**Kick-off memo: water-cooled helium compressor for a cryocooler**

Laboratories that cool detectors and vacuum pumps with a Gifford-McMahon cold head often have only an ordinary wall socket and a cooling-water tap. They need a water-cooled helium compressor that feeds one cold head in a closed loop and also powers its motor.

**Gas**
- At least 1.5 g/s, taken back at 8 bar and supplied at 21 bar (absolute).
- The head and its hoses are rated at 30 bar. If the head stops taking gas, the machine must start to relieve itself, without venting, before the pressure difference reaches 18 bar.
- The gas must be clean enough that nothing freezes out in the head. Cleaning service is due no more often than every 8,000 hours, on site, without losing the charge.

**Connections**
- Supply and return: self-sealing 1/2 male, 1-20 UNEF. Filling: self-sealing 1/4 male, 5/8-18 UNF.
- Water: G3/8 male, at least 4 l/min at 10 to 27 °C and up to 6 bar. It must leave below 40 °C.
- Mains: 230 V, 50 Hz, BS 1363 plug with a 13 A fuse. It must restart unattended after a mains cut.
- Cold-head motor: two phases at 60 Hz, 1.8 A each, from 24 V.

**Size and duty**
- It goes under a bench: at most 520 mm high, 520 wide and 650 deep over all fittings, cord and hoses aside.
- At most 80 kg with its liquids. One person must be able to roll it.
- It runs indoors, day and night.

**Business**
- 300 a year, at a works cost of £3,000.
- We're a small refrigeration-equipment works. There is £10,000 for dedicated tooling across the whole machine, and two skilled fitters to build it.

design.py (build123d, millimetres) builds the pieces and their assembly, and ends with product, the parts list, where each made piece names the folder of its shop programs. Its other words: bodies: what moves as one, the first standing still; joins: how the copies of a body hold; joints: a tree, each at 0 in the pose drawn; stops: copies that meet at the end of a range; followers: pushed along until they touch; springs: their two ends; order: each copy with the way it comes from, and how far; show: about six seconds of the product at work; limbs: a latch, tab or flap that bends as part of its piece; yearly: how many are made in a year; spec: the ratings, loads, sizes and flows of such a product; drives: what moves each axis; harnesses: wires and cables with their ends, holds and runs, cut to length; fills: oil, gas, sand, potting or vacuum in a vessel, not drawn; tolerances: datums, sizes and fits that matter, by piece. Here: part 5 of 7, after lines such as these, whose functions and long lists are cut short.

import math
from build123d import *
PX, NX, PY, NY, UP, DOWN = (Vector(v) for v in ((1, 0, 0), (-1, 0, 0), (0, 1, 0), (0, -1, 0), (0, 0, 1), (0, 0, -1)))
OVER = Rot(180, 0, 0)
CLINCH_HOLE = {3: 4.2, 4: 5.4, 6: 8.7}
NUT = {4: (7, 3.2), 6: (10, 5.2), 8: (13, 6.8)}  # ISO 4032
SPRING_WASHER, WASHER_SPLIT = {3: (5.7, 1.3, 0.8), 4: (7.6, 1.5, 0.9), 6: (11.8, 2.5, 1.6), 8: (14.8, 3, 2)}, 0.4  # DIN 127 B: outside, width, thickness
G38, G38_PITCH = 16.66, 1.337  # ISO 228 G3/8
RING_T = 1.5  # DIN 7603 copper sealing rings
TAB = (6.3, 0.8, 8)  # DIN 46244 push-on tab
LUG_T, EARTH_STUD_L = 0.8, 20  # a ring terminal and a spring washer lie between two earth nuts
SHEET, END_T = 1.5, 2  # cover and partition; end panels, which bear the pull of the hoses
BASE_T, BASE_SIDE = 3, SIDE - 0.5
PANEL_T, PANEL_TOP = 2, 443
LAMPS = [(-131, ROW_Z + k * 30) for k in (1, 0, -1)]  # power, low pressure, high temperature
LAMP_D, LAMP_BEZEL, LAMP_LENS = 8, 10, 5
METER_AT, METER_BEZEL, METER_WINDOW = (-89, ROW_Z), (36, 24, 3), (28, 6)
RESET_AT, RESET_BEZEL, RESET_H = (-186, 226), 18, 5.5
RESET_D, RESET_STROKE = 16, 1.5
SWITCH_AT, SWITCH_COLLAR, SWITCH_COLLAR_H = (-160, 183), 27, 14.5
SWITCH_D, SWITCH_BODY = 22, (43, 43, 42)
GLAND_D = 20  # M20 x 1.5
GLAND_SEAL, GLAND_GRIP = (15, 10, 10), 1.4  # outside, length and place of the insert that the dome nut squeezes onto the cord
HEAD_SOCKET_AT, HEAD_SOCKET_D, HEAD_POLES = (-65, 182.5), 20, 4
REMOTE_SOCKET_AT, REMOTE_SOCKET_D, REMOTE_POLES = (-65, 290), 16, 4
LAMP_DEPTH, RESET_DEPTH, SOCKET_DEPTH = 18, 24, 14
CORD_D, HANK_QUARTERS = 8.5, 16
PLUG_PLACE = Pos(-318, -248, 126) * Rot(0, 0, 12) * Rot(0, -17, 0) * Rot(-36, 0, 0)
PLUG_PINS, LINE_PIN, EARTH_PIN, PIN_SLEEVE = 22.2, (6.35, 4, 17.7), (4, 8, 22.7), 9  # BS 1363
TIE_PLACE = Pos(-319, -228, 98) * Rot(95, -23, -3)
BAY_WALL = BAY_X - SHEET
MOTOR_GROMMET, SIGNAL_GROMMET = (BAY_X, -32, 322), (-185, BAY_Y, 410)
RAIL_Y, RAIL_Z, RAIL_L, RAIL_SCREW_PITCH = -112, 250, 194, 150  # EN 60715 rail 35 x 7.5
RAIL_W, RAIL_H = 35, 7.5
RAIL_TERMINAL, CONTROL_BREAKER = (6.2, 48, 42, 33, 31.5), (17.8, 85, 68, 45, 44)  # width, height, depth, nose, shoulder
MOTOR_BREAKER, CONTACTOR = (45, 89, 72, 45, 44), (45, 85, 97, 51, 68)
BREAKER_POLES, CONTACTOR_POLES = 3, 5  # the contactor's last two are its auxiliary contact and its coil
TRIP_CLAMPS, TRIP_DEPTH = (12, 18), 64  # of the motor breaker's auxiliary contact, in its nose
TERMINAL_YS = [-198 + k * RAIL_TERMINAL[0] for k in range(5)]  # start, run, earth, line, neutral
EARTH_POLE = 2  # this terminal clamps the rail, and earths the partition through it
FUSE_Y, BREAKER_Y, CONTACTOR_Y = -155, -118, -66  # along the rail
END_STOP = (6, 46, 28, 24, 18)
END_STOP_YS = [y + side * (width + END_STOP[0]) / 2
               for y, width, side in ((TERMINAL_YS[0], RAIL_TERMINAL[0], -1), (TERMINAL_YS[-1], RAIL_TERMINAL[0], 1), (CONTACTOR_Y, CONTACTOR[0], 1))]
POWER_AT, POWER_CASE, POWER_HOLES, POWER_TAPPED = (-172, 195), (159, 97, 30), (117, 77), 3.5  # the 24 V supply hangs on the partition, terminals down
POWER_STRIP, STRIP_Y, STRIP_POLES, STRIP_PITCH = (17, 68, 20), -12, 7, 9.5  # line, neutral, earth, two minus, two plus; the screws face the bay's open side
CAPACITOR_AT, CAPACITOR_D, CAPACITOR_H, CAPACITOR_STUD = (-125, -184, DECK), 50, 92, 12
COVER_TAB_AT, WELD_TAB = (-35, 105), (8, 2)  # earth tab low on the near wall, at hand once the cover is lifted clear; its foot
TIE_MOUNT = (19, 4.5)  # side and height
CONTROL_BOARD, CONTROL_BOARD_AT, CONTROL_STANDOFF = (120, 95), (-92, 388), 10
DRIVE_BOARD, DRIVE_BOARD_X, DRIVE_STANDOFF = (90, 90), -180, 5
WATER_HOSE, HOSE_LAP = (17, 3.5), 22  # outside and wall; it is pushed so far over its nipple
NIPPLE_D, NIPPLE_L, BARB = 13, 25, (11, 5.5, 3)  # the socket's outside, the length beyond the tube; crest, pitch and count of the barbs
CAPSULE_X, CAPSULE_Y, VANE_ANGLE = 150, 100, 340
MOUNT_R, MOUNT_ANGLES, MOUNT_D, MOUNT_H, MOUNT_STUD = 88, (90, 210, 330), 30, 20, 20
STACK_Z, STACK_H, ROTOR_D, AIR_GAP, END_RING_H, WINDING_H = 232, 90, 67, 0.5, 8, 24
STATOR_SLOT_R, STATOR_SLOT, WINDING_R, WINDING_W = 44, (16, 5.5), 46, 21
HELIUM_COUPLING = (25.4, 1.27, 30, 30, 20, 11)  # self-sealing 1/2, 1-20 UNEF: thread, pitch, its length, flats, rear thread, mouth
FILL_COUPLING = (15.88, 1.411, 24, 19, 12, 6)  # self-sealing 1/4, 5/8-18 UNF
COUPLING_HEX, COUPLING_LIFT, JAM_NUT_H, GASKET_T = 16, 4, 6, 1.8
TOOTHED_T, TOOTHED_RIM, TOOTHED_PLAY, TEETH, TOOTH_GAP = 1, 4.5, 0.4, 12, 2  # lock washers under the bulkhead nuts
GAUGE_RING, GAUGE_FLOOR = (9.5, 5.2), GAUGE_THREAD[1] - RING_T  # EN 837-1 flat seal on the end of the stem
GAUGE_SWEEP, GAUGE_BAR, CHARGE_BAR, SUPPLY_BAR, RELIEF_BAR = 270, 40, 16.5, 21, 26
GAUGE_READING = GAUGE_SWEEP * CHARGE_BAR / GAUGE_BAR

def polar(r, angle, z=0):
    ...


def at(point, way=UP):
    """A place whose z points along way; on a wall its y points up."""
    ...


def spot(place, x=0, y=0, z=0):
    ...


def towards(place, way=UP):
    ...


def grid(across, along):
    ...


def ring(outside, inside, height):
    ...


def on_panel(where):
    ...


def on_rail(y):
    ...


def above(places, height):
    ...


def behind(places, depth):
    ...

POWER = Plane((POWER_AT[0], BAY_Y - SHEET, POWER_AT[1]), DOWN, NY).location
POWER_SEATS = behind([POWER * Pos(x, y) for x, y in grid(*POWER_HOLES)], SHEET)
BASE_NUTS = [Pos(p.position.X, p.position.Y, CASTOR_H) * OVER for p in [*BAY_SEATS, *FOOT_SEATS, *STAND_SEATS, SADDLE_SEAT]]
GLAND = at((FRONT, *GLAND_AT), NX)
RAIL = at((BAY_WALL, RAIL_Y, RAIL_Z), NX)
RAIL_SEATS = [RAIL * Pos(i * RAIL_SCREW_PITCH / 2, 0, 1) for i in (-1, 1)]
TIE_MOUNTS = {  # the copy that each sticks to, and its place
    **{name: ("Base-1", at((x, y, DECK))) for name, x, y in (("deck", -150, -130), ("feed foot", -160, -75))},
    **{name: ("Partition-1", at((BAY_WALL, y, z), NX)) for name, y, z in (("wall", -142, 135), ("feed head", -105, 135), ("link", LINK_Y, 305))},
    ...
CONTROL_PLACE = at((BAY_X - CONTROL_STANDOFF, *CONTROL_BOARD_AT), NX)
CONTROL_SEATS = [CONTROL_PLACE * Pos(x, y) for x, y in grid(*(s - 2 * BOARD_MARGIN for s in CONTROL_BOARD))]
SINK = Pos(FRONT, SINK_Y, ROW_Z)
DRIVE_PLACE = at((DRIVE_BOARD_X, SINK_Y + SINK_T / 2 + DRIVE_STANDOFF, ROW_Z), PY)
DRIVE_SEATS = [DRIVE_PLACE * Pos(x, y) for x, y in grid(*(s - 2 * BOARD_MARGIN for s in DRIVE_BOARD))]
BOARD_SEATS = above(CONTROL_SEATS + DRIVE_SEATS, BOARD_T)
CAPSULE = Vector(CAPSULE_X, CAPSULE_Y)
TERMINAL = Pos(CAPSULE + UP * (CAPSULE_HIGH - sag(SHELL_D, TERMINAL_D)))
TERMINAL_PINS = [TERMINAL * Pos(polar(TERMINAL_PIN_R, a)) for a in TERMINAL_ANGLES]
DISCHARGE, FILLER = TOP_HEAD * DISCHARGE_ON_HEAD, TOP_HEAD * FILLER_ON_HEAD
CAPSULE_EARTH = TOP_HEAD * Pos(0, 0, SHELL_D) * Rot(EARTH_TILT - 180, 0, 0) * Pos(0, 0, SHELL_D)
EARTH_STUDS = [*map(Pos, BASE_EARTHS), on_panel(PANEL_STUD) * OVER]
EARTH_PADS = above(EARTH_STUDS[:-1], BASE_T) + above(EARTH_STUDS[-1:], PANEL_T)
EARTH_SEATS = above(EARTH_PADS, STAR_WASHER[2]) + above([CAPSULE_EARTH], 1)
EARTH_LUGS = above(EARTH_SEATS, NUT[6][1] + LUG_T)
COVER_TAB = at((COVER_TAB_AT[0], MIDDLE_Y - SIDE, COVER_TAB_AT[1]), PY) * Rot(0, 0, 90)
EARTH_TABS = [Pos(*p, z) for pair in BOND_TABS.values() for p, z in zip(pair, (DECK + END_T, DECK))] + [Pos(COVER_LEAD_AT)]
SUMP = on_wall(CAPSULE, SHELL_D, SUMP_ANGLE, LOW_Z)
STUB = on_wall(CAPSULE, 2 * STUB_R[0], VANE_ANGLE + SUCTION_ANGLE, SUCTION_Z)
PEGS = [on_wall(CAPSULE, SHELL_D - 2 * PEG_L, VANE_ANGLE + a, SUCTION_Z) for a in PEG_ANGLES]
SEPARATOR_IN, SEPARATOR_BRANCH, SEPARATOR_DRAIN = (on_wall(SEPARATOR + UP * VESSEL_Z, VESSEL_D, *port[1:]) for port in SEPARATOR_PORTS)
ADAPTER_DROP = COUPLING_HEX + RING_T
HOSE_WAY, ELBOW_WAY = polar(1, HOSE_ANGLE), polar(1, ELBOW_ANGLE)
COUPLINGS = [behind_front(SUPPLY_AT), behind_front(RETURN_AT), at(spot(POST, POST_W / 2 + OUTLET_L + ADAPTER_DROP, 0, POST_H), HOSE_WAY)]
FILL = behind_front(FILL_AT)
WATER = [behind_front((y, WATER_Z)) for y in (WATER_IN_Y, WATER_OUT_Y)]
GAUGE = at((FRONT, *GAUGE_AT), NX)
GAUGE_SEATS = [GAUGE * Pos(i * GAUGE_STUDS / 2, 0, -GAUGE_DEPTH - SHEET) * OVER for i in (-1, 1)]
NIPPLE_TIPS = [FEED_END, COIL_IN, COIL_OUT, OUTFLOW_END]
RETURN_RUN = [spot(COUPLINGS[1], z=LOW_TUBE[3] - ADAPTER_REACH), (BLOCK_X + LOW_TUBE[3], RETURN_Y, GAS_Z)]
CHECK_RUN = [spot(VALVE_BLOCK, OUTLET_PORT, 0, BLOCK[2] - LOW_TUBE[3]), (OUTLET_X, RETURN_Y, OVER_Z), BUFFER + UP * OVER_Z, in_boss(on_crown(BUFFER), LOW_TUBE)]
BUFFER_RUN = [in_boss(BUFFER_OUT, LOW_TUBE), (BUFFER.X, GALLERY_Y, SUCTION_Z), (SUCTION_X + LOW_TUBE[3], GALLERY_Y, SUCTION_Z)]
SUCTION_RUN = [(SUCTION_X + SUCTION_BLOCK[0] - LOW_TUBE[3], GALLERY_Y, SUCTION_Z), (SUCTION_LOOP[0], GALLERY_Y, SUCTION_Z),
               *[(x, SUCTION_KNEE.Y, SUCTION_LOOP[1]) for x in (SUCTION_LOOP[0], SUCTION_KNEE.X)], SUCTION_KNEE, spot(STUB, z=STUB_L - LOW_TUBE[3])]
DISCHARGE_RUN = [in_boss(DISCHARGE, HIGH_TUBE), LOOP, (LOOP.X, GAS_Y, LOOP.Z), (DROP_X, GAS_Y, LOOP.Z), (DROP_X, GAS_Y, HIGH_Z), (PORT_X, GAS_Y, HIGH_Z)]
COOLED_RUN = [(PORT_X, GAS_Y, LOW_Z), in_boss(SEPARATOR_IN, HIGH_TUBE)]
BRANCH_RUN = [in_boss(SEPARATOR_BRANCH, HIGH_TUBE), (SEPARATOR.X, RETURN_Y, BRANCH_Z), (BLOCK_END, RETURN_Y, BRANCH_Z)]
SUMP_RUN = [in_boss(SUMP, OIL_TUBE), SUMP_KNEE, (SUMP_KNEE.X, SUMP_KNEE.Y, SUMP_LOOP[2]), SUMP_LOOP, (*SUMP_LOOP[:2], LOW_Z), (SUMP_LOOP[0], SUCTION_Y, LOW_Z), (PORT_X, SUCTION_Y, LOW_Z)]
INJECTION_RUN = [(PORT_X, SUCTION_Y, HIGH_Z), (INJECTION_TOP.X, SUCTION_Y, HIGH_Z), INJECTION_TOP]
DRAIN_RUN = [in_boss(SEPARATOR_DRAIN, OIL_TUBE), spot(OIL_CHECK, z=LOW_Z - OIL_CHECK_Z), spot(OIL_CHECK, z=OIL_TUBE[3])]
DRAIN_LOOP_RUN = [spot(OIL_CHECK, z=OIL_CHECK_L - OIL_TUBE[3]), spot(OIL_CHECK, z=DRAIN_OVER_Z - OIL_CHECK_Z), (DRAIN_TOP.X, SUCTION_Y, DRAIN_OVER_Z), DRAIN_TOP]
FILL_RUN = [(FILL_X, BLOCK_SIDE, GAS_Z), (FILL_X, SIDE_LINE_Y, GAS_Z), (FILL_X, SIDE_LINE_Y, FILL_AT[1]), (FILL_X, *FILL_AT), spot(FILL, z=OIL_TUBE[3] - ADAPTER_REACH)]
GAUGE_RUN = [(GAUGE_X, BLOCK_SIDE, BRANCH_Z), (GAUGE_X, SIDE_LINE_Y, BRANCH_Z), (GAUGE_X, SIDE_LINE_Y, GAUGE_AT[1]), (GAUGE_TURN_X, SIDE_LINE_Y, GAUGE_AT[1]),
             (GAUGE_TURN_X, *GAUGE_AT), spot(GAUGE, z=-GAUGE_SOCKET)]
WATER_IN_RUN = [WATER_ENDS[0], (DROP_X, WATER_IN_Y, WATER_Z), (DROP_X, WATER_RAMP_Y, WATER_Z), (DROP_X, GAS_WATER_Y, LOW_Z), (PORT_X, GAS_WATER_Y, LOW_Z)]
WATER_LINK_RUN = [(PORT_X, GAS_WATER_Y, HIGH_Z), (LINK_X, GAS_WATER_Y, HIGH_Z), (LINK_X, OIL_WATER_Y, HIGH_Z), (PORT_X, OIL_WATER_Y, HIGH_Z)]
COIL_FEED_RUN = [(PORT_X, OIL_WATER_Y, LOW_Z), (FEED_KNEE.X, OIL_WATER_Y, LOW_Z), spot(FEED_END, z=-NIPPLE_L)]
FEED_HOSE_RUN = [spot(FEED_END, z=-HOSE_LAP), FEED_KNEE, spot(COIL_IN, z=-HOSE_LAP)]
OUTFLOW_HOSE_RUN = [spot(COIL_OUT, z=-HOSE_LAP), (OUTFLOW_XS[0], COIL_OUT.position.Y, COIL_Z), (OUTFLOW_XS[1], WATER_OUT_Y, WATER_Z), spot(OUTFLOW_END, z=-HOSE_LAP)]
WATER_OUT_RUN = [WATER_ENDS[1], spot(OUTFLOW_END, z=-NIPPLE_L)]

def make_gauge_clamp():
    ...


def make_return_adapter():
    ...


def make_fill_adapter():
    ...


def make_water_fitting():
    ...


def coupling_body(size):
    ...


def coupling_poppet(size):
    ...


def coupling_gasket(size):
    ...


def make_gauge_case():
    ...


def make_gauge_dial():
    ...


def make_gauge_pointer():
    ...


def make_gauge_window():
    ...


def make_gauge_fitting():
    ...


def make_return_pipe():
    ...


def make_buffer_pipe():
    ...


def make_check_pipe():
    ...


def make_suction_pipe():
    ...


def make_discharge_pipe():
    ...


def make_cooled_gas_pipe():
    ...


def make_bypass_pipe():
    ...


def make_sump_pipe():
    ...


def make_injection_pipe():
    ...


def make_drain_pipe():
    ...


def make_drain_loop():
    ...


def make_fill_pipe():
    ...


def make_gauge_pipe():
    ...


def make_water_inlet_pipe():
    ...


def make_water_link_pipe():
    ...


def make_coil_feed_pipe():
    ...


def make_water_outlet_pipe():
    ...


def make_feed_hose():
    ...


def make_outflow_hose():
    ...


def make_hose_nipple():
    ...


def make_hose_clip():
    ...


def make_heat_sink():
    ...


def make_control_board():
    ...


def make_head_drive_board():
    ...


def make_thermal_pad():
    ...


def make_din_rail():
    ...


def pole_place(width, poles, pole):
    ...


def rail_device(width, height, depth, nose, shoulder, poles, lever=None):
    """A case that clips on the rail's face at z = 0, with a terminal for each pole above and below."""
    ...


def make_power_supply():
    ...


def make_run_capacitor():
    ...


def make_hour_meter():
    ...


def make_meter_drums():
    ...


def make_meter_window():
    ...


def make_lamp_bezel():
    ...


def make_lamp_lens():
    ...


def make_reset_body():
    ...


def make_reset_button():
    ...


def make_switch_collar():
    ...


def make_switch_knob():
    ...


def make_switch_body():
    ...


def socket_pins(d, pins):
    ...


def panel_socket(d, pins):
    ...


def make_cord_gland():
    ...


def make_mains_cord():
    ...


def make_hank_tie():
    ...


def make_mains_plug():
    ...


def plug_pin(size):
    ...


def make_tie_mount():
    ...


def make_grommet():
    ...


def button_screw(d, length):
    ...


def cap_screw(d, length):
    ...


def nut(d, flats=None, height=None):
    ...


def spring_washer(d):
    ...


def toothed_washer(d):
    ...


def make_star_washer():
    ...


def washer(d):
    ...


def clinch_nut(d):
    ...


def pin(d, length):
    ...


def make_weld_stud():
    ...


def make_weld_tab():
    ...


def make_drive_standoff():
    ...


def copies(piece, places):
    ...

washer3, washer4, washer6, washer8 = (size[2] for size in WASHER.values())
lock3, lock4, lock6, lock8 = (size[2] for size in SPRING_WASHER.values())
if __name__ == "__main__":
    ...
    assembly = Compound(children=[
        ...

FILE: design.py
        *copies(nut(HELIUM_COUPLING[0], 32, JAM_NUT_H), above(COUPLINGS[:2], END_T + TOOTHED_T)),  # Coupling jam nut
        COUPLINGS[1] * Pos(0, 0, -ADAPTER_DROP) * make_return_adapter(),  # Return adapter-1
        FILL * coupling_body(FILL_COUPLING),  # Fill coupling-1
        FILL * coupling_poppet(FILL_COUPLING),  # Fill poppet-1
        FILL * Pos(0, 0, FILL_COUPLING[2] - RING_T) * coupling_gasket(FILL_COUPLING),  # Fill gasket-1
        FILL * Pos(0, 0, -ADAPTER_DROP) * ring(16, FILL_COUPLING[4] + 0.2, RING_T),  # Fill ring-1
        FILL * Pos(0, 0, END_T) * toothed_washer(FILL_COUPLING[0]),  # Fill lock washer-1
        FILL * Pos(0, 0, END_T + TOOTHED_T) * nut(FILL_COUPLING[0], 22, JAM_NUT_H),  # Fill jam nut-1
        FILL * Pos(0, 0, -ADAPTER_DROP) * make_fill_adapter(),  # Fill adapter-1
        *copies(make_water_fitting(), WATER),  # Water fitting
        *copies(toothed_washer(G38), above(WATER, END_T)),  # Water lock washer
        *copies(nut(G38, 22, JAM_NUT_H), above(WATER, END_T + TOOTHED_T)),  # Water jam nut
        GAUGE * make_gauge_case(),  # Gauge case-1
        GAUGE * make_gauge_dial(),  # Gauge dial-1
        GAUGE * Rot(0, 0, GAUGE_SWEEP / 2 - GAUGE_READING) * make_gauge_pointer(),  # Gauge pointer-1
        GAUGE * make_gauge_window(),  # Gauge window-1
        GAUGE * make_gauge_clamp(),  # Gauge clamp-1
        *copies(spring_washer(4), GAUGE_SEATS),  # Gauge washer
        *copies(nut(4), above(GAUGE_SEATS, lock4)),  # Gauge nut
        GAUGE * Pos(0, 0, GAUGE_FLOOR) * ring(*GAUGE_RING, RING_T),  # Gauge ring-1
        GAUGE * make_gauge_fitting(),  # Gauge fitting-1

        Pos(RETURN_RUN[0]) * make_return_pipe(),  # Return pipe-1
        Pos(BUFFER_RUN[0]) * make_buffer_pipe(),  # Buffer pipe-1
        Pos(CHECK_RUN[0]) * make_check_pipe(),  # Check valve pipe-1
        Pos(SUCTION_RUN[0]) * make_suction_pipe(),  # Suction pipe-1
        Pos(DISCHARGE_RUN[0]) * make_discharge_pipe(),  # Discharge pipe-1
        Pos(COOLED_RUN[0]) * make_cooled_gas_pipe(),  # Cooled gas pipe-1
        Pos(BRANCH_RUN[0]) * make_bypass_pipe(),  # Bypass pipe-1
        Pos(FILL_RUN[0]) * make_fill_pipe(),  # Fill pipe-1
        Pos(GAUGE_RUN[0]) * make_gauge_pipe(),  # Gauge pipe-1
        Pos(SUMP_RUN[0]) * make_sump_pipe(),  # Sump pipe-1
        Pos(INJECTION_RUN[0]) * make_injection_pipe(),  # Injection pipe-1
        Pos(DRAIN_RUN[0]) * make_drain_pipe(),  # Drain pipe-1
        Pos(DRAIN_LOOP_RUN[0]) * make_drain_loop(),  # Drain loop-1
        Pos(WATER_IN_RUN[0]) * make_water_inlet_pipe(),  # Water inlet pipe-1
        Pos(WATER_LINK_RUN[0]) * make_water_link_pipe(),  # Water link pipe-1
        Pos(COIL_FEED_RUN[0]) * make_coil_feed_pipe(),  # Coil feed pipe-1
        Pos(WATER_OUT_RUN[0]) * make_water_outlet_pipe(),  # Water outlet pipe-1
        Pos(FEED_HOSE_RUN[0]) * make_feed_hose(),  # Feed hose-1
        Pos(OUTFLOW_HOSE_RUN[0]) * make_outflow_hose(),  # Outflow hose-1
        *copies(make_hose_nipple(), above(NIPPLE_TIPS, -NIPPLE_L)),  # Hose nipple
        *copies(make_hose_clip(), above(NIPPLE_TIPS, -HOSE_LAP / 2)),  # Hose clip

        on_panel(METER_AT) * make_hour_meter(),  # Hour meter-1
        on_panel(METER_AT) * make_meter_drums(),  # Hour meter drums-1
        on_panel(METER_AT) * make_meter_window(),  # Hour meter window-1
        on_panel(LAMPS[0]) * make_lamp_bezel(),  # Power lamp bezel-1
        on_panel(LAMPS[0]) * make_lamp_lens(),  # Power lamp lens-1
        *copies(make_lamp_bezel(), map(on_panel, LAMPS[1:])),  # Fault lamp bezel
        *copies(make_lamp_lens(), map(on_panel, LAMPS[1:])),  # Fault lamp lens
        *copies(nut(LAMP_D, 10, 2), behind(map(on_panel, LAMPS), PANEL_T)),  # Lamp nut
        on_panel(RESET_AT) * make_reset_body(),  # Reset switch-1
        on_panel(RESET_AT) * make_reset_button(),  # Reset button-1
        *copies(nut(RESET_D, 19, 3), behind([on_panel(RESET_AT)], PANEL_T)),  # Reset nut
        on_panel(SWITCH_AT) * make_switch_collar(),  # Main switch collar-1
        on_panel(SWITCH_AT) * make_switch_knob(),  # Main switch knob-1
        on_panel(SWITCH_AT) * make_switch_body(),  # Main switch body-1
        on_panel(HEAD_SOCKET_AT) * panel_socket(HEAD_SOCKET_D, HEAD_POLES),  # Cold head socket-1
        *copies(nut(HEAD_SOCKET_D, 24, 3), behind([on_panel(HEAD_SOCKET_AT)], PANEL_T)),  # Head socket nut
        on_panel(REMOTE_SOCKET_AT) * panel_socket(REMOTE_SOCKET_D, REMOTE_POLES),  # Remote socket-1
        *copies(nut(REMOTE_SOCKET_D, 19, 3), behind([on_panel(REMOTE_SOCKET_AT)], PANEL_T)),  # Remote socket nut
        GLAND * make_cord_gland(),  # Cord gland-1
        GLAND * Pos(0, 0, GLAND_SEAL[2]) * ring(GLAND_SEAL[0], CORD_D - GLAND_GRIP, GLAND_SEAL[1]),  # Gland seal-1
        *copies(nut(GLAND_D, 24, 5), behind([GLAND], END_T)),  # Gland nut

        Location() * make_mains_cord(),  # Mains cord-1
        TIE_PLACE * make_hank_tie(),  # Hank tie-1
        PLUG_PLACE * make_mains_plug(),  # Mains plug-1
        *copies(plug_pin((*LINE_PIN[:2], LINE_PIN[2] - PIN_SLEEVE)), [PLUG_PLACE * Pos(i * PLUG_PINS / 2, 0, -PIN_SLEEVE) * OVER for i in (-1, 1)]),  # Plug pin
        PLUG_PLACE * Pos(0, -PLUG_PINS) * OVER * plug_pin(EARTH_PIN),  # Plug earth pin-1
        *copies(pin(6, EARTH_STUD_L), EARTH_STUDS),  # Earth stud
        *copies(make_star_washer(), EARTH_PADS),  # Earth lock washer
        CAPSULE_EARTH * make_weld_stud(),  # Capsule earth stud-1
        COVER_TAB * make_weld_tab(),  # Cover earth tab-1
        *copies(make_weld_tab(), EARTH_TABS),  # Panel earth tab
        *copies(spring_washer(6), EARTH_LUGS),  # Earth washer
        *copies(nut(6), EARTH_SEATS + above(EARTH_LUGS, lock6)),  # Earth nut
        RAIL * make_din_rail(),  # Mounting rail-1
        *copies(button_screw(4, 10), above(RAIL_SEATS, lock4)),  # Rail screw
        *copies(spring_washer(4), RAIL_SEATS),  # Rail washer
        *copies(clinch_nut(4), behind(RAIL_SEATS, 1 + SHEET)),  # Rail nut
        *copies(rail_device(*RAIL_TERMINAL, 1), [on_rail(y) for k, y in enumerate(TERMINAL_YS) if k != EARTH_POLE]),  # Rail terminal
        on_rail(TERMINAL_YS[EARTH_POLE]) * rail_device(*RAIL_TERMINAL, 1),  # Earth terminal-1
        on_rail(FUSE_Y) * rail_device(*CONTROL_BREAKER, 1, (9, 8, 6)),  # Control breaker-1
        on_rail(BREAKER_Y) * rail_device(*MOTOR_BREAKER, BREAKER_POLES, (22, 10, 6)),  # Motor breaker-1
        on_rail(CONTACTOR_Y) * rail_device(*CONTACTOR, CONTACTOR_POLES),  # Contactor-1
        *copies(rail_device(*END_STOP, 0), map(on_rail, END_STOP_YS)),  # Rail end stop
        POWER * make_power_supply(),  # Power supply-1
        *copies(spring_washer(3), POWER_SEATS),  # Supply washer
        *copies(cap_screw(3, 5), above(POWER_SEATS, lock3)),  # Supply screw
        Pos(CAPACITOR_AT) * make_run_capacitor(),  # Run capacitor-1
        *copies(spring_washer(8), behind([Pos(CAPACITOR_AT)], BASE_T)),  # Capacitor washer
        *copies(nut(8), behind([Pos(CAPACITOR_AT)], BASE_T + lock8)),  # Capacitor nut
        *copies(make_grommet(), [at(MOTOR_GROMMET, PX), at(SIGNAL_GROMMET, PY)]),  # Grommet
        *copies(make_tie_mount(), [place for _, place in TIE_MOUNTS.values()]),  # Tie mount
        CONTROL_PLACE * make_control_board(),  # Control board-1
        *copies(ring(CLINCH_HOLE[3], 3, CONTROL_STANDOFF), above(CONTROL_SEATS, -CONTROL_STANDOFF)),  # Control standoff
        SINK * make_heat_sink(),  # Heat sink-1
        DRIVE_PLACE * Pos(0, 0, -DRIVE_STANDOFF) * make_thermal_pad(),  # Thermal pad-1
        DRIVE_PLACE * make_head_drive_board(),  # Head drive board-1
        *copies(make_drive_standoff(), above(DRIVE_SEATS, -DRIVE_STANDOFF)),  # Drive standoff
        *copies(washer(3), BOARD_SEATS),  # Board washer
        *copies(spring_washer(3), above(BOARD_SEATS, washer3)),  # Board lock washer
        *copies(cap_screw(3, 6), above(BOARD_SEATS, washer3 + lock3)),  # Board screw
    ])


# ---- Product
def each(name, last, first=1):
    return [f"{name}-{k}" for k in range(first, last + 1)]


def made(folder, material, finish, **more):
    return {"folder": folder, "material": material, "finish": finish, **more}


def bought(name, material, finish, grams, *threads, **more):
    return {"bought": name, "material": material, "finish": finish, "grams": grams, **({"threads": list(threads)} if threads else {}), **more}


def split_washer(d, grams):
    outside, _, t = SPRING_WASHER[d]
    return bought(f"spring lock washer M{d}, DIN 127 B, {d + 0.1:g} x {outside} x {t}, stainless", "stainless spring steel 301", "stainless", grams)


def thread(male, d, pitch, start, end, x=0, y=0):
    return {"male": male, "d": d, "pitch": pitch, "from": [x, y, start], "to": [x, y, end]}


def port_thread(mouth, d, pitch, start, end):
    """A tapped hole between two depths under a place."""
    return {"male": False, "d": d, "pitch": pitch, "from": spot(mouth, z=-start), "to": spot(mouth, z=-end)}


def ground(datums, *features):
    return {"general": "ISO 2768-mK", "datums": datums, "features": [{"ra": 0.4, **feature} for feature in features]}


def sized(x, z, fit, angle=0, **more):
    return {"at": polar(x, angle, z), "size": fit, **more}


def level(point):
    return {"at": point, "place": 0.005}


def put(names, *moves):
    """A step of the assembly; the moves lead from the place outward."""
    step = {"put": [names] if isinstance(names, str) else list(names)}
    if len(moves) == 1:
        return {**step, "from": moves[0].normalized(), "travel": moves[0].length}
    return {**step, "path": list(moves)} if moves else step


def group(name, *steps):
    return {"group": name, "steps": list(steps)}


def base_bolts(last, first, *moves):
    return [put(each(name, last, first), *(moves or [UP * 30])) for name in ("Base washer", "Base bolt")]


def foot_bolts(k, *moves):
    return [put(each(f"Foot {name}", 2 * k, 2 * k - 1), UP * 20, *moves) for name in ("washer", "lock washer", "bolt")]


def board_screws(last, first, move):
    return [put(each(f"Board {name}", last, first), move) for name in ("washer", "lock washer", "screw")]


def joint(name, kind, moves, place, way=UP, on="frame", **more):
    return {"name": name, "type": kind, "on": on, "moves": moves, "at": place.position, "axis": towards(place, way), **more}


STEEL, SHEET_STEEL, GALVANISED, BRASS, IRON = "mild steel S235", "steel DC01", "galvanised steel DX51D", "brass C360", "cast iron GJL-300"
ADAPTER_STEEL = "structural steel S355"  # it keeps its yield through the braze; crushing the copper rings brings the necks to 215 MPa at most
WHITE, GREY, BLACK, BLUE = "#d9d8d6 paint", "#77757b paint", "black paint", "#31507a paint"
CASTOR = "apparatus swivel castor with bolted axle, rubber wheel 50 x 20, plate 60 square, 40 kg"
BRAKED_CASTOR = f"{CASTOR}, with wheel brake"
MOTOR = "hermetic induction motor set, single-phase 230 V 1.7 kW 2880 rpm, 132 x 90, with a thermal protector that opens at 130 C"
MOUNT = "anti-vibration bobbin mount 30 x 20, two M8 studs, 55 Shore A"
HOSE = "braided stainless helium hose DN10, 35 bar, braze tail and self-sealing 1/2 female coupling"
COUPLING = "self-sealing helium coupling 1/2, male half, 1-20 UNEF"
SMALL_COUPLING = "self-sealing helium coupling 1/4, male half, 5/8-18 UNF"
EQUALISER = "cartridge solenoid valve M16 x 1.5 with its own 2 mm seat, FKM, normally open, 24 V DC 8 W, 30 bar"
MANOMETER = "panel pressure gauge 63, 0 to 40 bar, back entry G1/4"
METER = "hour meter 36 x 24, 24 V DC"
GREEN_LAMP, RED_LAMP = (f"panel indicator lamp 8 mm, flat lens, LED, 24 V DC, {colour}" for colour in ("green", "red"))
GAS_TRIP, OIL_TRIP = (f"clip-on bimetal thermostat for {d} mm tube, opens at {trip} C" for d, trip in ((10, 95), (6, 55)))
RESET = "stainless push button 16 mm, momentary, raised bezel"
SWITCH = "rotary cam switch 20 A 230 V, 0-1, 2-pole, 22 mm hole"
FEEDTHROUGH = "hermetic three-pin terminal 30 mm for projection welding, 250 V 25 A, tabs 6.3 at both ends"
STRAIN_RELIEF = "cable gland M20 with spiral strain relief, for 6 to 12 mm"
PLUG = "mains cord set 3 x 1.5 mm2, 2 m, with moulded BS 1363 plug and 13 A fuse"
PIPES = {"Return pipe": "return_pipe", "Buffer pipe": "buffer_pipe", "Check valve pipe": "check_pipe", "Suction pipe": "suction_pipe", "Discharge pipe": "discharge_pipe",
         "Cooled gas pipe": "cooled_gas_pipe", "Bypass pipe": "bypass_pipe", "Fill pipe": "fill_pipe", "Gauge pipe": "gauge_pipe", "Sump pipe": "sump_pipe",
         "Injection pipe": "injection_pipe", "Drain pipe": "drain_pipe", "Drain loop": "drain_loop", "Water inlet pipe": "water_inlet_pipe",
         "Water link pipe": "water_link_pipe", "Coil feed pipe": "coil_feed_pipe", "Water outlet pipe": "water_outlet_pipe", "Shell coil": "shell_coil",
         "Separator dip pipe": "separator_dip_pipe"}

# Lines that are silver-brazed by torch, each piece to the next
LINES = [
    ["Return adapter-1", "Return pipe-1", "Valve block-1", "Check valve pipe-1", "Return boss-1"],
    ["Buffer dip pipe-1", "Return boss-2", "Buffer pipe-1", "Suction block-1", "Suction pipe-1", "Suction stub-1"],
    ["Discharge boss-1", "Discharge pipe-1", "Gas cooler-1", "Cooled gas pipe-1", "Supply boss-1", "Separator riser-1"],
    ["Supply boss-3", "Vessel elbow-1", "Hose tail-1"],
    ["Inlet post-1", "Adsorber down pipe-1"],
    ["Supply boss-2", "Bypass pipe-1", "Valve block-1", "Gauge pipe-1"],
    ["Fill adapter-1", "Fill pipe-1", "Valve block-1"],
    ["Sump boss-1", "Sump pipe-1", "Oil cooler-1", "Injection pipe-1", "Oil strainer-1", "Suction block-1"],
    ["Separator dip pipe-1", "Oil boss-1", "Drain pipe-1", "Oil check valve-1", "Drain loop-1", "Oil strainer-2", "Suction block-1"],
    ["Water fitting-1", "Water inlet pipe-1", "Gas cooler-1", "Water link pipe-1", "Oil cooler-1", "Coil feed pipe-1", "Hose nipple-1"],
    ["Hose nipple-2", "Shell coil-1", "Hose nipple-3"],
    ["Hose nipple-4", "Water outlet pipe-1", "Water fitting-2"],
]
WATER_HOSES = {"Feed hose-1": (1, 2), "Outflow hose-1": (3, 4)}  # with the numbers of their nipples and clips
TERMINALS = [*each("Rail terminal", EARTH_POLE), "Earth terminal-1", *each("Rail terminal", len(TERMINAL_YS) - 1, EARTH_POLE + 1)]
ON_RAIL = [*TERMINALS, "Control breaker-1", "Motor breaker-1", "Contactor-1", *each("Rail end stop", len(END_STOP_YS))]
WELDS = {  # each piece, and what is welded to it: earth tabs and stud by stud gun, the glass terminal last and by projection welding, all else by TIG
    "Cover-1": ["Cover earth tab-1"],
    "Front panel-1": ["Panel earth tab-1"],
    "Rear panel-1": ["Panel earth tab-3"],
    "Base-1": ["Panel earth tab-2", *each("Panel earth tab", 5, 4)],
    "Capsule shell-1": ["Capsule bottom-1", "Capsule top-1", "Sump boss-1", "Suction stub-1", *each("Pump peg", 3)],
    "Capsule bottom-1": ["Capsule foot-1", "Capsule backing ring-1"],
    "Capsule top-1": ["Discharge boss-1", "Filler boss-1", "Capsule terminal-1", "Terminal fence-1", "Capsule earth stud-1", "Capsule backing ring-2"],
    "Buffer tube-1": ["Vessel bottom-1", "Vessel top-1", "Return boss-2"],
    "Separator tube-1": ["Vessel bottom-2", "Vessel top-2", "Supply boss-1", "Supply boss-2", "Oil boss-1", "Element lid-1"],
    "Adsorber tube-1": ["Vessel bottom-3", "Vessel top-3", "Adsorber outlet-1", *each("Bed plate", 2)],
    **{f"Vessel top-{k}": [port, f"Vessel backing ring-{k + 3}"] for k, port in enumerate(("Return boss-1", "Supply boss-3", "Inlet post-1"), 1)},
    "Inlet post-1": ["Adsorber inlet-1"],
    **{f"Vessel bottom-{k}": [f"Vessel foot-{k}", f"Vessel backing ring-{k}"] for k in (1, 2, 3)},
    "Element floor-1": ["Element core-1", "Element sleeve-1", "Separator riser-1"],
    "Element lid-1": ["Element sleeve-1"],
}
PRESSED = {
    "Base-1": [*each("Base nut", len(BASE_NUTS)), *each("Castor stud", 16), *each("Earth stud", 3)],
    "Front panel-1": [*each("Cover nut", 4), *each("Panel nut", 4), *each("End panel nut", 4)],
    "Rear panel-1": [*each("Cover nut", 8, 5), *each("End panel nut", 8, 5)],
    "Control panel-1": ["Earth stud-4"],
    "Partition-1": [*each("Panel nut", 7, 5), *each("Rail nut", 2), *each("Control standoff", 4), *each("Block stud", 2)],
    "Cooler bracket-1": each("Bracket nut", 4),
    "Capsule shell-1": ["Motor stator-1"],  # shrunk in with the shell at 170 C, 50 under the melting point of the coil's solder
    "Cylinder-1": [*each("Pump dowel", 2), "Suction stub-1", "Spring seat-1", *each("Pump peg", 3)],
    "Eccentric shaft-1": ["Motor rotor-1", "Oil pickup-1"],  # the rotor is shrunk on
    **{f"Terminal bead-{k}": ["Capsule terminal-1", f"Terminal pin-{k}"] for k in (1, 2, 3)},  # the terminal comes with its glass fused in and the steel shrunk onto it
}
LIFT = UP * 420  # clear of the open cabinet
VANE_WAY, STUB_WAY, SUMP_WAY, DRAIN_WAY = polar(1, VANE_ANGLE), towards(STUB), towards(SUMP), towards(SEPARATOR_DRAIN)


def castor_parts(k):
    """Castors 1 and 3 stand at the front, and have brakes."""
    name, parts = ("Braked castor", ("plate", "fork", "wheel", "hub", "pedal")) if k % 2 else ("Castor", ("plate", "fork", "wheel", "hub"))
    return [f"{name} {part}-{(k + 1) // 2}" for part in parts]


def coupling_parts(k):
    return [f"Helium coupling-{k}", f"Coupling poppet-{k}", f"Coupling gasket-{k}"]


def hose_nipple(k, parts=("nipple", "clip")):
    """The clip hangs on it until the hose is pushed on."""
    return [put(f"Hose {name}-{k}", towards(NIPPLE_TIPS[k - 1]) * 20) for name in parts]


def tie_mounts(copy):
    return [put(f"Tie mount-{k}", towards(place) * 30) for k, (on, place) in enumerate(TIE_MOUNTS.values(), 1) if on == copy]


def vessel_foot(k):
    return [group(f"vessel bottom {k}", put(f"Vessel bottom-{k}"), put(f"Vessel backing ring-{k}", UP * 20)), put(f"@vessel bottom {k}", DOWN * 60), put(f"Vessel foot-{k}", DOWN * 40)]


def vessel_top(k):
    return [group(f"vessel top {k}", put(f"Vessel top-{k}"), put(f"Vessel backing ring-{k + 3}", DOWN * 20)), put(f"@vessel top {k}", UP * 40)]


ORDER = [
    put("Base-1"),
    put(WELDS["Base-1"], UP * 30),
    put([*each("Base nut", len(BASE_NUTS)), *each("Earth stud", 3)], DOWN * 40),
    put(each("Castor stud", 16), UP * 30),
    *[put(castor_parts(k), DOWN * 40) for k in (1, 2, 3, 4)],
    *[put(each("Castor nut", 16)[k::4], DOWN * 11, Vector(corner), DOWN * 80) for k, corner in enumerate(grid(36, 36))],
    *[put([f"Mount plate-{k}", f"Mount rubber-{k}", f"Mount plate-{k + 3}"], UP * 50) for k in (1, 2, 3)],
    put(each("Mount washer", 3), DOWN * 80),
    put(each("Mount nut", 3), DOWN * 80),
    put("Pipe saddle-1", LIFT),
    group("water inlet", put("Water inlet pipe-1"), put("Water fitting-1", NX * 60)),
    group("water outlet", put("Water outlet pipe-1"), put("Water fitting-2", NX * 60), *hose_nipple(4)),
    put("@water inlet", LIFT),
    put("@water outlet", LIFT),
    *[put(f"Saddle {name}-1", LIFT) for name in ("cap", "washer", "lock washer", "bolt")],

    group("pump",
          put("Cylinder-1"),
          put("Main bearing-1", UP * 40),
          *[put(name, UP * 60) for name in ("Discharge reed-1", "Reed stop-1", "Reed washer-1", "Reed screw-1", "Muffler-1")],
          put(each("Pump screw", 8, 5), UP * 60),  # finger-tight
          group("shaft",
                put("Oil pickup-1"),
                put("Oil paddle-1", UP * 20),
                put("Eccentric shaft-1", UP * 70)),
          put("@shaft", DOWN * 220),
          put("Rolling piston-1", DOWN * 90),  # with it a quarter turn before the vane, the main bearing is shifted until the gap gauges PISTON_GAP, and drawn tight
          put("Vane-1", DOWN * 90),
          put("Lower bearing-1", DOWN * 60),
          put(each("Pump screw", 4), DOWN * 60),  # drawn tight while the shaft is turned, which lines the lower bearing up
          put(each("Pump dowel", 2), DOWN * 100),  # their holes are reamed now, through all three, and they keep the setting
          group("rotor",
                put("Motor rotor-1"),
                put("Lower balance weight-1", DOWN * 40),
                put(each("Weight washer", 2), DOWN * 40),
                put(each("Lower weight screw", 2), DOWN * 40),
                put("Upper balance weight-1", UP * 40),
                put(each("Weight washer", 4, 3), UP * 40),
                put(each("Upper weight screw", 2), UP * 40)),
          put("@rotor", UP * 160),
          put("Oil slinger-1", UP * 20),
          put("Slinger washer-1", UP * 20),
          put("Slinger screw-1", UP * 30),
          put("Vane spring-1", VANE_WAY * 60),
          put("Spring seat-1", VANE_WAY * 60)),
    group("capsule",
          put("Capsule shell-1"),
          put("Sump boss-1", SUMP_WAY * 40),
          group("shell coil", put("Shell coil-1"), *hose_nipple(2, ["nipple"]), *hose_nipple(3, ["nipple"])),
          put("@shell coil", UP * 200),  # soldered onto the bare shell; only then are both seats bored, and the shell washed
          put(["Motor stator-1", "Motor winding-1", "Motor protector-1"], UP * 160),
          put("@pump", DOWN * 260),
          put("Suction stub-1", STUB_WAY * 60),
          *[put(f"Pump peg-{k}", towards(place) * 30) for k, place in enumerate(PEGS, 1)],  # welded while three shims hold the motor's air gap even, and water runs in the coil
          group("capsule bottom", put("Capsule bottom-1"), put("Capsule backing ring-1", UP * 20)),
          put("@capsule bottom", DOWN * 50),
          put("Capsule foot-1", DOWN * 40),
          group("capsule top",
                put("Capsule top-1"),
                put("Capsule backing ring-2", DOWN * 20),
                put("Terminal fence-1", UP * 20),
                put("Discharge boss-1", towards(DISCHARGE) * 40),
                put("Filler boss-1", towards(FILLER) * 40),
                put("Capsule earth stud-1", towards(CAPSULE_EARTH) * 40),
                put(["Capsule terminal-1", *each("Terminal bead", 3), *each("Terminal pin", 3)], DOWN * 80)),
          put("@capsule top", UP * 50),
          *hose_nipple(2, ["clip"]),
          *hose_nipple(3, ["clip"])),
    put("@capsule", LIFT),
    *[put(f"{name}-{k}", UP * 30, polar(20, a), LIFT) for k, a in enumerate(MOUNT_ANGLES, 4) for name in ("Mount washer", "Mount nut")],

    group("separator",
          put("Separator tube-1"),
          put("Supply boss-1", PX * 40),
          put("Supply boss-2", PY * 40),
          put("Oil boss-1", DRAIN_WAY * 40),
          put("Separator riser-1", NX * 14, DOWN * 100),
          put("Separator dip pipe-1", DRAIN_WAY * -12, DOWN * 60),
          group("element",
                put("Element floor-1"),
                put("Element core-1", UP * 40),
                put("Element sleeve-1", UP * 140),
                put("Element felt-1", UP * 140),
                put("Coarse glass wool-1", UP * 140),
                put("Element mesh-1", UP * 140),
                put("Fine glass wool-1", UP * 140),
                put("Element felt-2", UP * 40),
                put("Element lid-1", UP * 40)),
          put("@element", UP * 160),
          *vessel_foot(2),
          *vessel_top(2),
          put("Supply boss-3", UP * 40),
          put("Vessel elbow-1", UP * 40)),
    put("@separator", LIFT),
    *foot_bolts(2, PX * 70, LIFT),

    put("Sump pipe-1", SUMP_WAY * 10, UP * 30, NY * 20, LIFT),
    put("Suction pipe-1", STUB_WAY * 12, LIFT),
    group("suction line",
          put("Suction block-1"),
          put("Buffer pipe-1", NX * 40),
          put(each("Oil strainer", 2), UP * 40)),
    put("@suction line", NX * 12, LIFT),
    group("buffer tank",
          put("Buffer tube-1"),
          put("Return boss-2", NY * 40),
          put("Buffer dip pipe-1", PY * 14, DOWN * 120),
          *vessel_foot(1),
          *vessel_top(1),
          put("Return boss-1", UP * 40)),
    put("@buffer tank", PY * 16, LIFT),
    *foot_bolts(1, PX * 60, PY * 200),
    put("Drain pipe-1", DRAIN_WAY * 10, LIFT),
    put("Oil check valve-1", LIFT),
    put("Drain loop-1", LIFT),
    put("Cooled gas pipe-1", PX * 220),
    group("coil feed", put("Coil feed pipe-1"), *hose_nipple(1)),
    put("@coil feed", LIFT),
    put("Injection pipe-1", LIFT),
    put("Discharge pipe-1", towards(DISCHARGE) * 200),
    group("coolers",
          put("Cooler bracket-1"),
          put(each("Bracket nut", 2), UP * 20),
          put(each("Bracket nut", 4, 3), NX * 40),
          put(["Gas cooler-1", "Oil cooler-1"], NX * 40),
          put(each("Cooler washer", 4), PX * 40),
          put(each("Cooler nut", 4), PX * 40)),
    put("@coolers", PX * 120),
    *base_bolts(14, 13, DOWN * 80),
    put("Water link pipe-1", NX * 14, LIFT),
    put("Bypass pipe-1", PY * 12, NX * 280),
    group("valve block",
          put("Valve block-1"),
          put("Return pipe-1", NX * 40),
          put("Return adapter-1", NX * 40),
          put(["Fill pipe-1", "Gauge pipe-1"], NY * 100),
          put("Fill adapter-1", NX * 40)),
    put("@valve block", NX * 220),
    put("Check valve pipe-1", LIFT),
    put("Suction bracket-1", PY * 30, NX * 130, LIFT),
    *base_bolts(12, 11),
    *[put(each(name, 4, 3), DOWN * 30, PY * 40, NX * 30, LIFT) for name in ("Block washer", "Block bolt")],
    put(["Hose tail-1", "Adsorber hose-1", "Hose coupling-1"], ELBOW_WAY * 12, LIFT),

    *[{**put(hose), "in_place": "threaded"} for hose in WATER_HOSES],
    put(["Injection orifice-1", "Drain orifice-1"], NY * 35),  # once all is brazed, and the flux is flushed out through their open rooms
    put(each("Port ring", 5, 4), NY * 20),
    put(each("Jet plug", 2), NY * 20),
    *[put(name, UP * 60) for name in ("Valve poppet-1", "Bypass spring-1", "Cap ring-1", "Valve cap-1")],
    *[put(name, PX * 50) for name in ("Check poppet-1", "Check spring-1", "Cap ring-2", "Valve cap-2")],
    put(["Cap ring-3", "Port ring-1"], UP * 20),
    put([f"Solenoid {name}-1" for name in ("valve", "O-ring", "plunger", "pad", "coil")], UP * 60),
    put("Pressure switch-1", UP * 15, NX * 150),
    put("Port ring-2", DOWN * 30),
    put("Safety valve-1", DOWN * 30),
    *[put(name, towards(FILLER) * 60) for name in ("Port ring-3", "Filler plug-1")],  # the oil goes in here once all is brazed
    put(["Coupling ring-2", "Fill ring-1"], NX * 60),
    put(coupling_parts(2), NX * 60),
    put(["Fill coupling-1", "Fill poppet-1", "Fill gasket-1"], NX * 60),
    put(["Gas thermal switch-1", "Gas switch clip-1"], NX * 20, LIFT),
    put(["Oil thermal switch-1", "Oil switch clip-1"], LIFT),

    group("partition",
          put("Partition-1"),
          put(each("Panel nut", 7, 5), PX * 30),
          put([*each("Rail nut", 2), *each("Control standoff", 4)], PX * 50),
          put(each("Block stud", 2), NY * 30),
          put("Grommet-1", PX * 40),
          put("Grommet-2", PY * 40),
          *tie_mounts("Partition-1"),
          put("Mounting rail-1", NX * 40),
          *[put(each(name, 2), NX * 40) for name in ("Rail washer", "Rail screw")],
          put("Power supply-1", NY * 40),
          *[put(each(name, 4), PY * 30) for name in ("Supply washer", "Supply screw")],
          *[put(name, NX * 30) for name in ON_RAIL],
          put("Control board-1", NX * 40),
          *board_screws(4, 1, NX * 40)),
    *tie_mounts("Base-1"),
    put("Run capacitor-1", LIFT),
    *[put(name, DOWN * 80) for name in ("Capacitor washer-1", "Capacitor nut-1")],
    *[put(each(name, 3), LIFT) for name in ("Earth lock washer", "Earth nut")],
    put("Earth nut-5", towards(CAPSULE_EARTH) * 100),
    put("@partition", NX * 4, NY * 8, LIFT),
    *base_bolts(10, 9),
    put("Block bracket-1", PY * 15, DOWN * 4, PY * 225),
    put(each("Block washer", 2), DOWN * 30),
    put(each("Block bolt", 2), DOWN * 30),
    put(each("Block washer", 6, 5), PY * 30),
    put(each("Block nut", 2), PY * 30),  # the rail is wired now, with the front still open to a screwdriver

    group("adsorber",
          put("Adsorber tube-1"),
          put("Adsorber outlet-1", NX * 40),
          put("Bed plate-2", DOWN * 200),
          group("adsorber top",
                put("Vessel top-3"),
                put("Vessel backing ring-6", DOWN * 20),
                put("Inlet post-1", UP * 40),
                put("Adsorber inlet-1", HOSE_WAY * 40),
                put("Adsorber down pipe-1", DOWN * 60)),
          put("@adsorber top", UP * 240),
          put("Bed felt-1", DOWN * 200),
          put("Bed felt-2", DOWN * 200),
          put("Charcoal bed-1", DOWN * 200),  # loose granules, poured in and tamped with the vessel on its head
          put("Bed glass wool-1", DOWN * 60),
          put("Bed plate-1", DOWN * 40),
          *vessel_foot(3),
          put("Coupling ring-1", NX * 40),
          put(coupling_parts(1), NX * 40),
          put("Coupling ring-3", HOSE_WAY * 40),
          put(coupling_parts(3), HOSE_WAY * 40)),
    put("@adsorber", HOSE_WAY * -30, PY * 240),  # it is bolted down once the front panel is on; at a change, the hose is bent aside and the adsorber drawn back

    group("rear panel",
          put("Rear panel-1"),
          put(WELDS["Rear panel-1"], UP * 30),
          put(each("Cover nut", 6, 5), PY * 30),
          put(each("Cover nut", 8, 7), NY * 30),
          put(each("End panel nut", 8, 5), UP * 30)),
    put("@rear panel", PX * 60),
    *base_bolts(8, 5, DOWN * 30, PX * 40),
    put(each("Cooler washer", 6, 5), PX * 30),
    put(each("Cooler screw", 2), PX * 30),
    group("front panel",
          put("Front panel-1"),
          put(WELDS["Front panel-1"], UP * 30),
          put(each("Cover nut", 2), PY * 30),
          put(each("Cover nut", 4, 3), NY * 30),
          put(each("Panel nut", 4), PX * 50),
          put(each("End panel nut", 4), UP * 30),
          *tie_mounts("Front panel-1"),
          put(["Gauge case-1", "Gauge dial-1", "Gauge pointer-1", "Gauge window-1"], NX * 70),
          put("Gauge clamp-1", PX * 70),
          *[put(each(name, 2), PX * 40) for name in ("Gauge washer", "Gauge nut")],
          put("Gauge ring-1", PX * 40),
          put("Gauge fitting-1", PX * 40)),
    put("@front panel", NX * 120),
    *base_bolts(4, 1, DOWN * 30, NX * 40),
    *foot_bolts(3, PX * 60, PY * 200),
    group("control panel",
          put("Control panel-1"),
          put("Earth stud-4", NX * 30),
          *tie_mounts("Control panel-1"),
          *[put(name, PX * 30) for name in ("Earth lock washer-4", "Earth nut-4", "Earth washer-4", "Earth nut-9")],  # with the bond, before the head drive is in the spanner's way
          put(["Hour meter-1", "Hour meter drums-1", "Hour meter window-1"], NX * 60),
          put(["Power lamp bezel-1", "Power lamp lens-1"], NX * 40),
          *[put([f"Fault lamp bezel-{k}", f"Fault lamp lens-{k}"], NX * 40) for k in (1, 2)],
          put(["Reset switch-1", "Reset button-1"], NX * 40),
          put(["Cold head socket-1", "Remote socket-1"], NX * 40),
          put([*each("Lamp nut", 3), "Reset nut-1", "Head socket nut-1", "Remote socket nut-1"], PX * 60),
          put(["Main switch collar-1", "Main switch knob-1"], NX * 40),
          put("Main switch body-1", PX * 60),
          group("head drive",
                put("Heat sink-1"),
                put([*each("Drive standoff", 4), "Thermal pad-1"], PY * 30),
                put("Head drive board-1", PY * 30),
                *board_screws(8, 5, PY * 30)),
          put("@head drive", PX * 60),
          put(each("Panel washer", 10, 8), NX * 40),
          put(each("Panel screw", 10, 8), NX * 40)),
    put("@control panel", PY * 13, NX * 180),
    put(each("Panel washer", 7), NX * 50),
    put(each("Panel screw", 7), NX * 50),
    *[put([*each(f"Coupling {name}", 2), f"Fill {name}-1", *each(f"Water {name}", 2)], NX * 50) for name in ("lock washer", "jam nut")],
    put(["Cord gland-1", "Gland seal-1"], NX * 60),
    put("Gland nut-1", PX * 40, NY * 100),
    {**put(["Mains cord-1", "Mains plug-1", *each("Plug pin", 2), "Plug earth pin-1"]), "in_place": "threaded"},
    {**put("Hank tie-1"), "in_place": "tied"},
    *[put(names, UP * 50, NY * 220) for names in (each("Earth washer", 3), each("Earth nut", 8, 6))],
    *[put(name, towards(CAPSULE_EARTH) * 100) for name in ("Earth washer-5", "Earth nut-10")],
    put("Terminal cover-1", LIFT),
    group("cover", put("Cover-1"), put("Cover earth tab-1", PY * 30, DOWN * 80)),
    put("@cover", LIFT),
    *[put([f"{name}-{k + i}" for i in (0, 1, 4, 5)], way * 30) for k, way in ((1, NY), (3, PY)) for name in ("Cover washer", "Cover screw")],
]

# Supplies and loads
#   230 V 50 Hz, 13 A from the fused plug: cord, main switch, rail terminals
#     motor 9 A: motor breaker (the neutral passes two poles, so that all three releases are warmed alike), contactor,
#       motor harness, capsule terminal, protector in the common lead; the start winding through the run capacitor
#     power supply 1 A: control breaker D2, which bears the inrush
#   24 V DC, regulated, 4.2 A of the power supply's 6.5, fused at 6.3 A: control board, which switches the contactor's coil (0.2 A), the solenoid (0.35 A),
#     the lamps and the hour meter, reads the pressure switch, reset, remote and a loop of both thermal switches and the motor breaker's auxiliary contact,
#     and feeds the head drive board (3.6 A), which gives the cold head socket two phases of 1.8 A
def clamp_end(copy, y, size, side, depth, across, **more):
    """Ferrules in the upper (side 1) or lower clamps of a rail device; across gives each pin's place along the rail."""
    pins = {pin_name: Vector(BAY_WALL - RAIL_H - depth, y + dy, RAIL_Z + side * size[1] / 2) for pin_name, dy in across.items()}
    return {"on": copy, "by": "ferrule", "at": sum(pins.values(), Vector()) / len(pins), "out": UP * side, "row": PY, "pins": pins, **more}


def terminal_end(k, side, depth):
    return clamp_end(TERMINALS[k - 1], TERMINAL_YS[k - 1], RAIL_TERMINAL, side, depth, {"1": 0})


def switch_end(z):
    return {"on": "Main switch body-1", "by": "ferrule", "at": spot(on_panel(SWITCH_AT), 0, z, -PANEL_T - SWITCH_BODY[2]), "out": PX, "row": PY, "pitch": 14}


def earth_end(k, out):
    place = EARTH_SEATS[k - 1]
    return {"on": f"Earth stud-{k}" if k <= len(EARTH_STUDS) else "Capsule earth stud-1", "by": "ring M6", "at": spot(place, z=NUT[6][1]), "out": out, "row": towards(place)}


def pole_pins(size, poles, used):
    return {str(k): pole_place(size[0], poles, pole) for k, pole in enumerate(used, 1)}


def breaker_end(side, *used):
    return clamp_end("Motor breaker-1", BREAKER_Y, MOTOR_BREAKER, side, 26, pole_pins(MOTOR_BREAKER, BREAKER_POLES, used))


def contactor_end(side, *used):
    return clamp_end("Contactor-1", CONTACTOR_Y, CONTACTOR, side, 55, pole_pins(CONTACTOR, CONTACTOR_POLES, used))


def fuse_end(side):
    return clamp_end("Control breaker-1", FUSE_Y, CONTROL_BREAKER, side, 14, {"1": 0})


def trip_end():
    return clamp_end("Motor breaker-1", BREAKER_Y, (MOTOR_BREAKER[0], MOTOR_BREAKER[3]), 1, TRIP_DEPTH, {str(k): y for k, y in enumerate(TRIP_CLAMPS, 1)})


def power_end(*poles):
    mouths = [spot(POWER, POWER_CASE[0] / 2, STRIP_Y + pole_place(STRIP_POLES * STRIP_PITCH, STRIP_POLES, pole), POWER_STRIP[2] / 2) for pole in poles]
    return tab_end("Power supply-1", "ferrule", mouths, DOWN) | {"row": PX}


def tab_tips(unit, places):
    return [spot(unit * place, z=TAB[2]) for place in places]


def tab_end(copy, by, tips, out):
    """Push-on or flying-lead ends at the given tips, numbered from 1."""
    return {"on": copy, "by": by, "at": sum(tips, Vector()) / len(tips), "out": out, "pins": {str(k): tip for k, tip in enumerate(tips, 1)}}


def earth_tab_end(k):
    return tab_end(f"Panel earth tab-{k}", "spade 6.3", [spot(EARTH_TABS[k - 1], z=WELD_TAB[1] + TAB[2])], UP)


def pin_ends(z, out):
    """Flags on the capsule's common, start and run pins."""
    return {net: tab_end(f"Terminal pin-{k + 1}", "flag", [spot(TERMINAL_PINS[k], z=z)], out) for k, net in enumerate("CSR")}


def breakout(point, along):
    return {"at": point, "along": along}


def tied(copy, point, along):
    return {"tie": copy, "at": point, "along": along}


def mounted(name, along, bundle_d, **more):
    """A tie on the mount of that name."""
    return {name: tied(f"Tie mount-{list(TIE_MOUNTS).index(name) + 1}", spot(TIE_MOUNTS[name][1], z=TIE_MOUNT[1] + bundle_d / 2), along) | more}


def header(ref, board="Control board-1"):
    return {"board": board, "ref": ref}


def panel_end(copy, by, place, depth, pins):
    """The contacts on the back of a unit in the control panel."""
    return tab_end(copy, by, [spot(on_panel(place), *tuple(p)[:2], -depth) for p in pins], PX)


def socket_end(copy, place, d, pins):
    return panel_end(copy, "solder", place, SOCKET_DEPTH, socket_pins(d, pins))


def fan_out(ref, *loads):
    """A wire from each pin of a header on the control board; a load is its end, the wire, a colour for each pin, and the amps."""
    targets = [(f"{end}.{k}", f"{wire} {colour}", amps) for end, wire, colours, amps in loads for k, colour in enumerate(colours.split(), 1)]
    return [[net, f"{ref}.{k}", *target] for k, (net, target) in enumerate(zip(CONTROL_PLUGS[ref].split(), targets, strict=True), 1)]


def loom(name, ends, runs, wires, holds=None, after="Block nut-2"):
    return {"name": name, "after": after, "ends": ends, "holds": holds or {}, "runs": runs, "wires": wires}


LIVE, NEUTRAL, EARTH, START = (f"1.5 mm2 {colour}" for colour in ("brown", "blue", "green-yellow", "black"))
HOT = " silicone"  # for wires that end on the capsule or its discharge pipe
WIRE_D = 3.2  # a single mains wire in its tie
IN_CABINET = {"after": "Mains cord-1"}  # for what is made fast only once the control panel is in
NEAR, FAR = 24, 11  # a rail terminal's two clamps, from the rail
MOTOR_A, START_A, CONTROL_A, DC_A, PHASE_A = 9, 3.6, 1, 4.2, 1.8
MAINS_A = MOTOR_A + CONTROL_A
CONTROL_PLUGS = {  # the nets of the control board's headers, from pin 1
    "J1": "GND SUPPLY",
    "J2": "+24V VALVE +24V PRESSURE +24V GAS_COOL GAS_COOL OIL_COOL",
    "J3": "+24V GND +24V LOW_LAMP +24V HOT_LAMP +24V RUNNING RESET GND REMOTE_STOP GND REMOTE_FEED RUNNING",
    "J4": "VM GND HEAD_STOP",
    "J5": "+24V COIL OIL_COOL COOL",
}
HEAD_PHASES = "A1 A2 B1 B2"

HARNESSES = [
    loom("Motor leads",
         {"winding": {"on": "Motor winding-1", "by": "lead", "at": CAPSULE + (0, -WINDING_R, STACK_Z + STACK_H + WINDING_H), "out": UP, "row": PX, "pitch": 4},
          **pin_ends(-TAB[2], DOWN)},
         [["winding", 96, spot(TERMINAL, 25, -35, -26), spot(TERMINAL, 42, -15, -24), "fork"], ["fork", 33, "C"], ["fork", 45, "S"], ["fork", 33, "R"]],
         [[net, f"winding.{k}", f"{net}.1", f"1.5 mm2 {colour} PTFE", amps] for k, (net, colour, amps) in enumerate((("C", "black", MOTOR_A), ("S", "white", START_A), ("R", "red", MOTOR_A)), 1)],
         {"fork": breakout(spot(TERMINAL, 28, 0, -26), NX)}, "Capsule foot-1"),
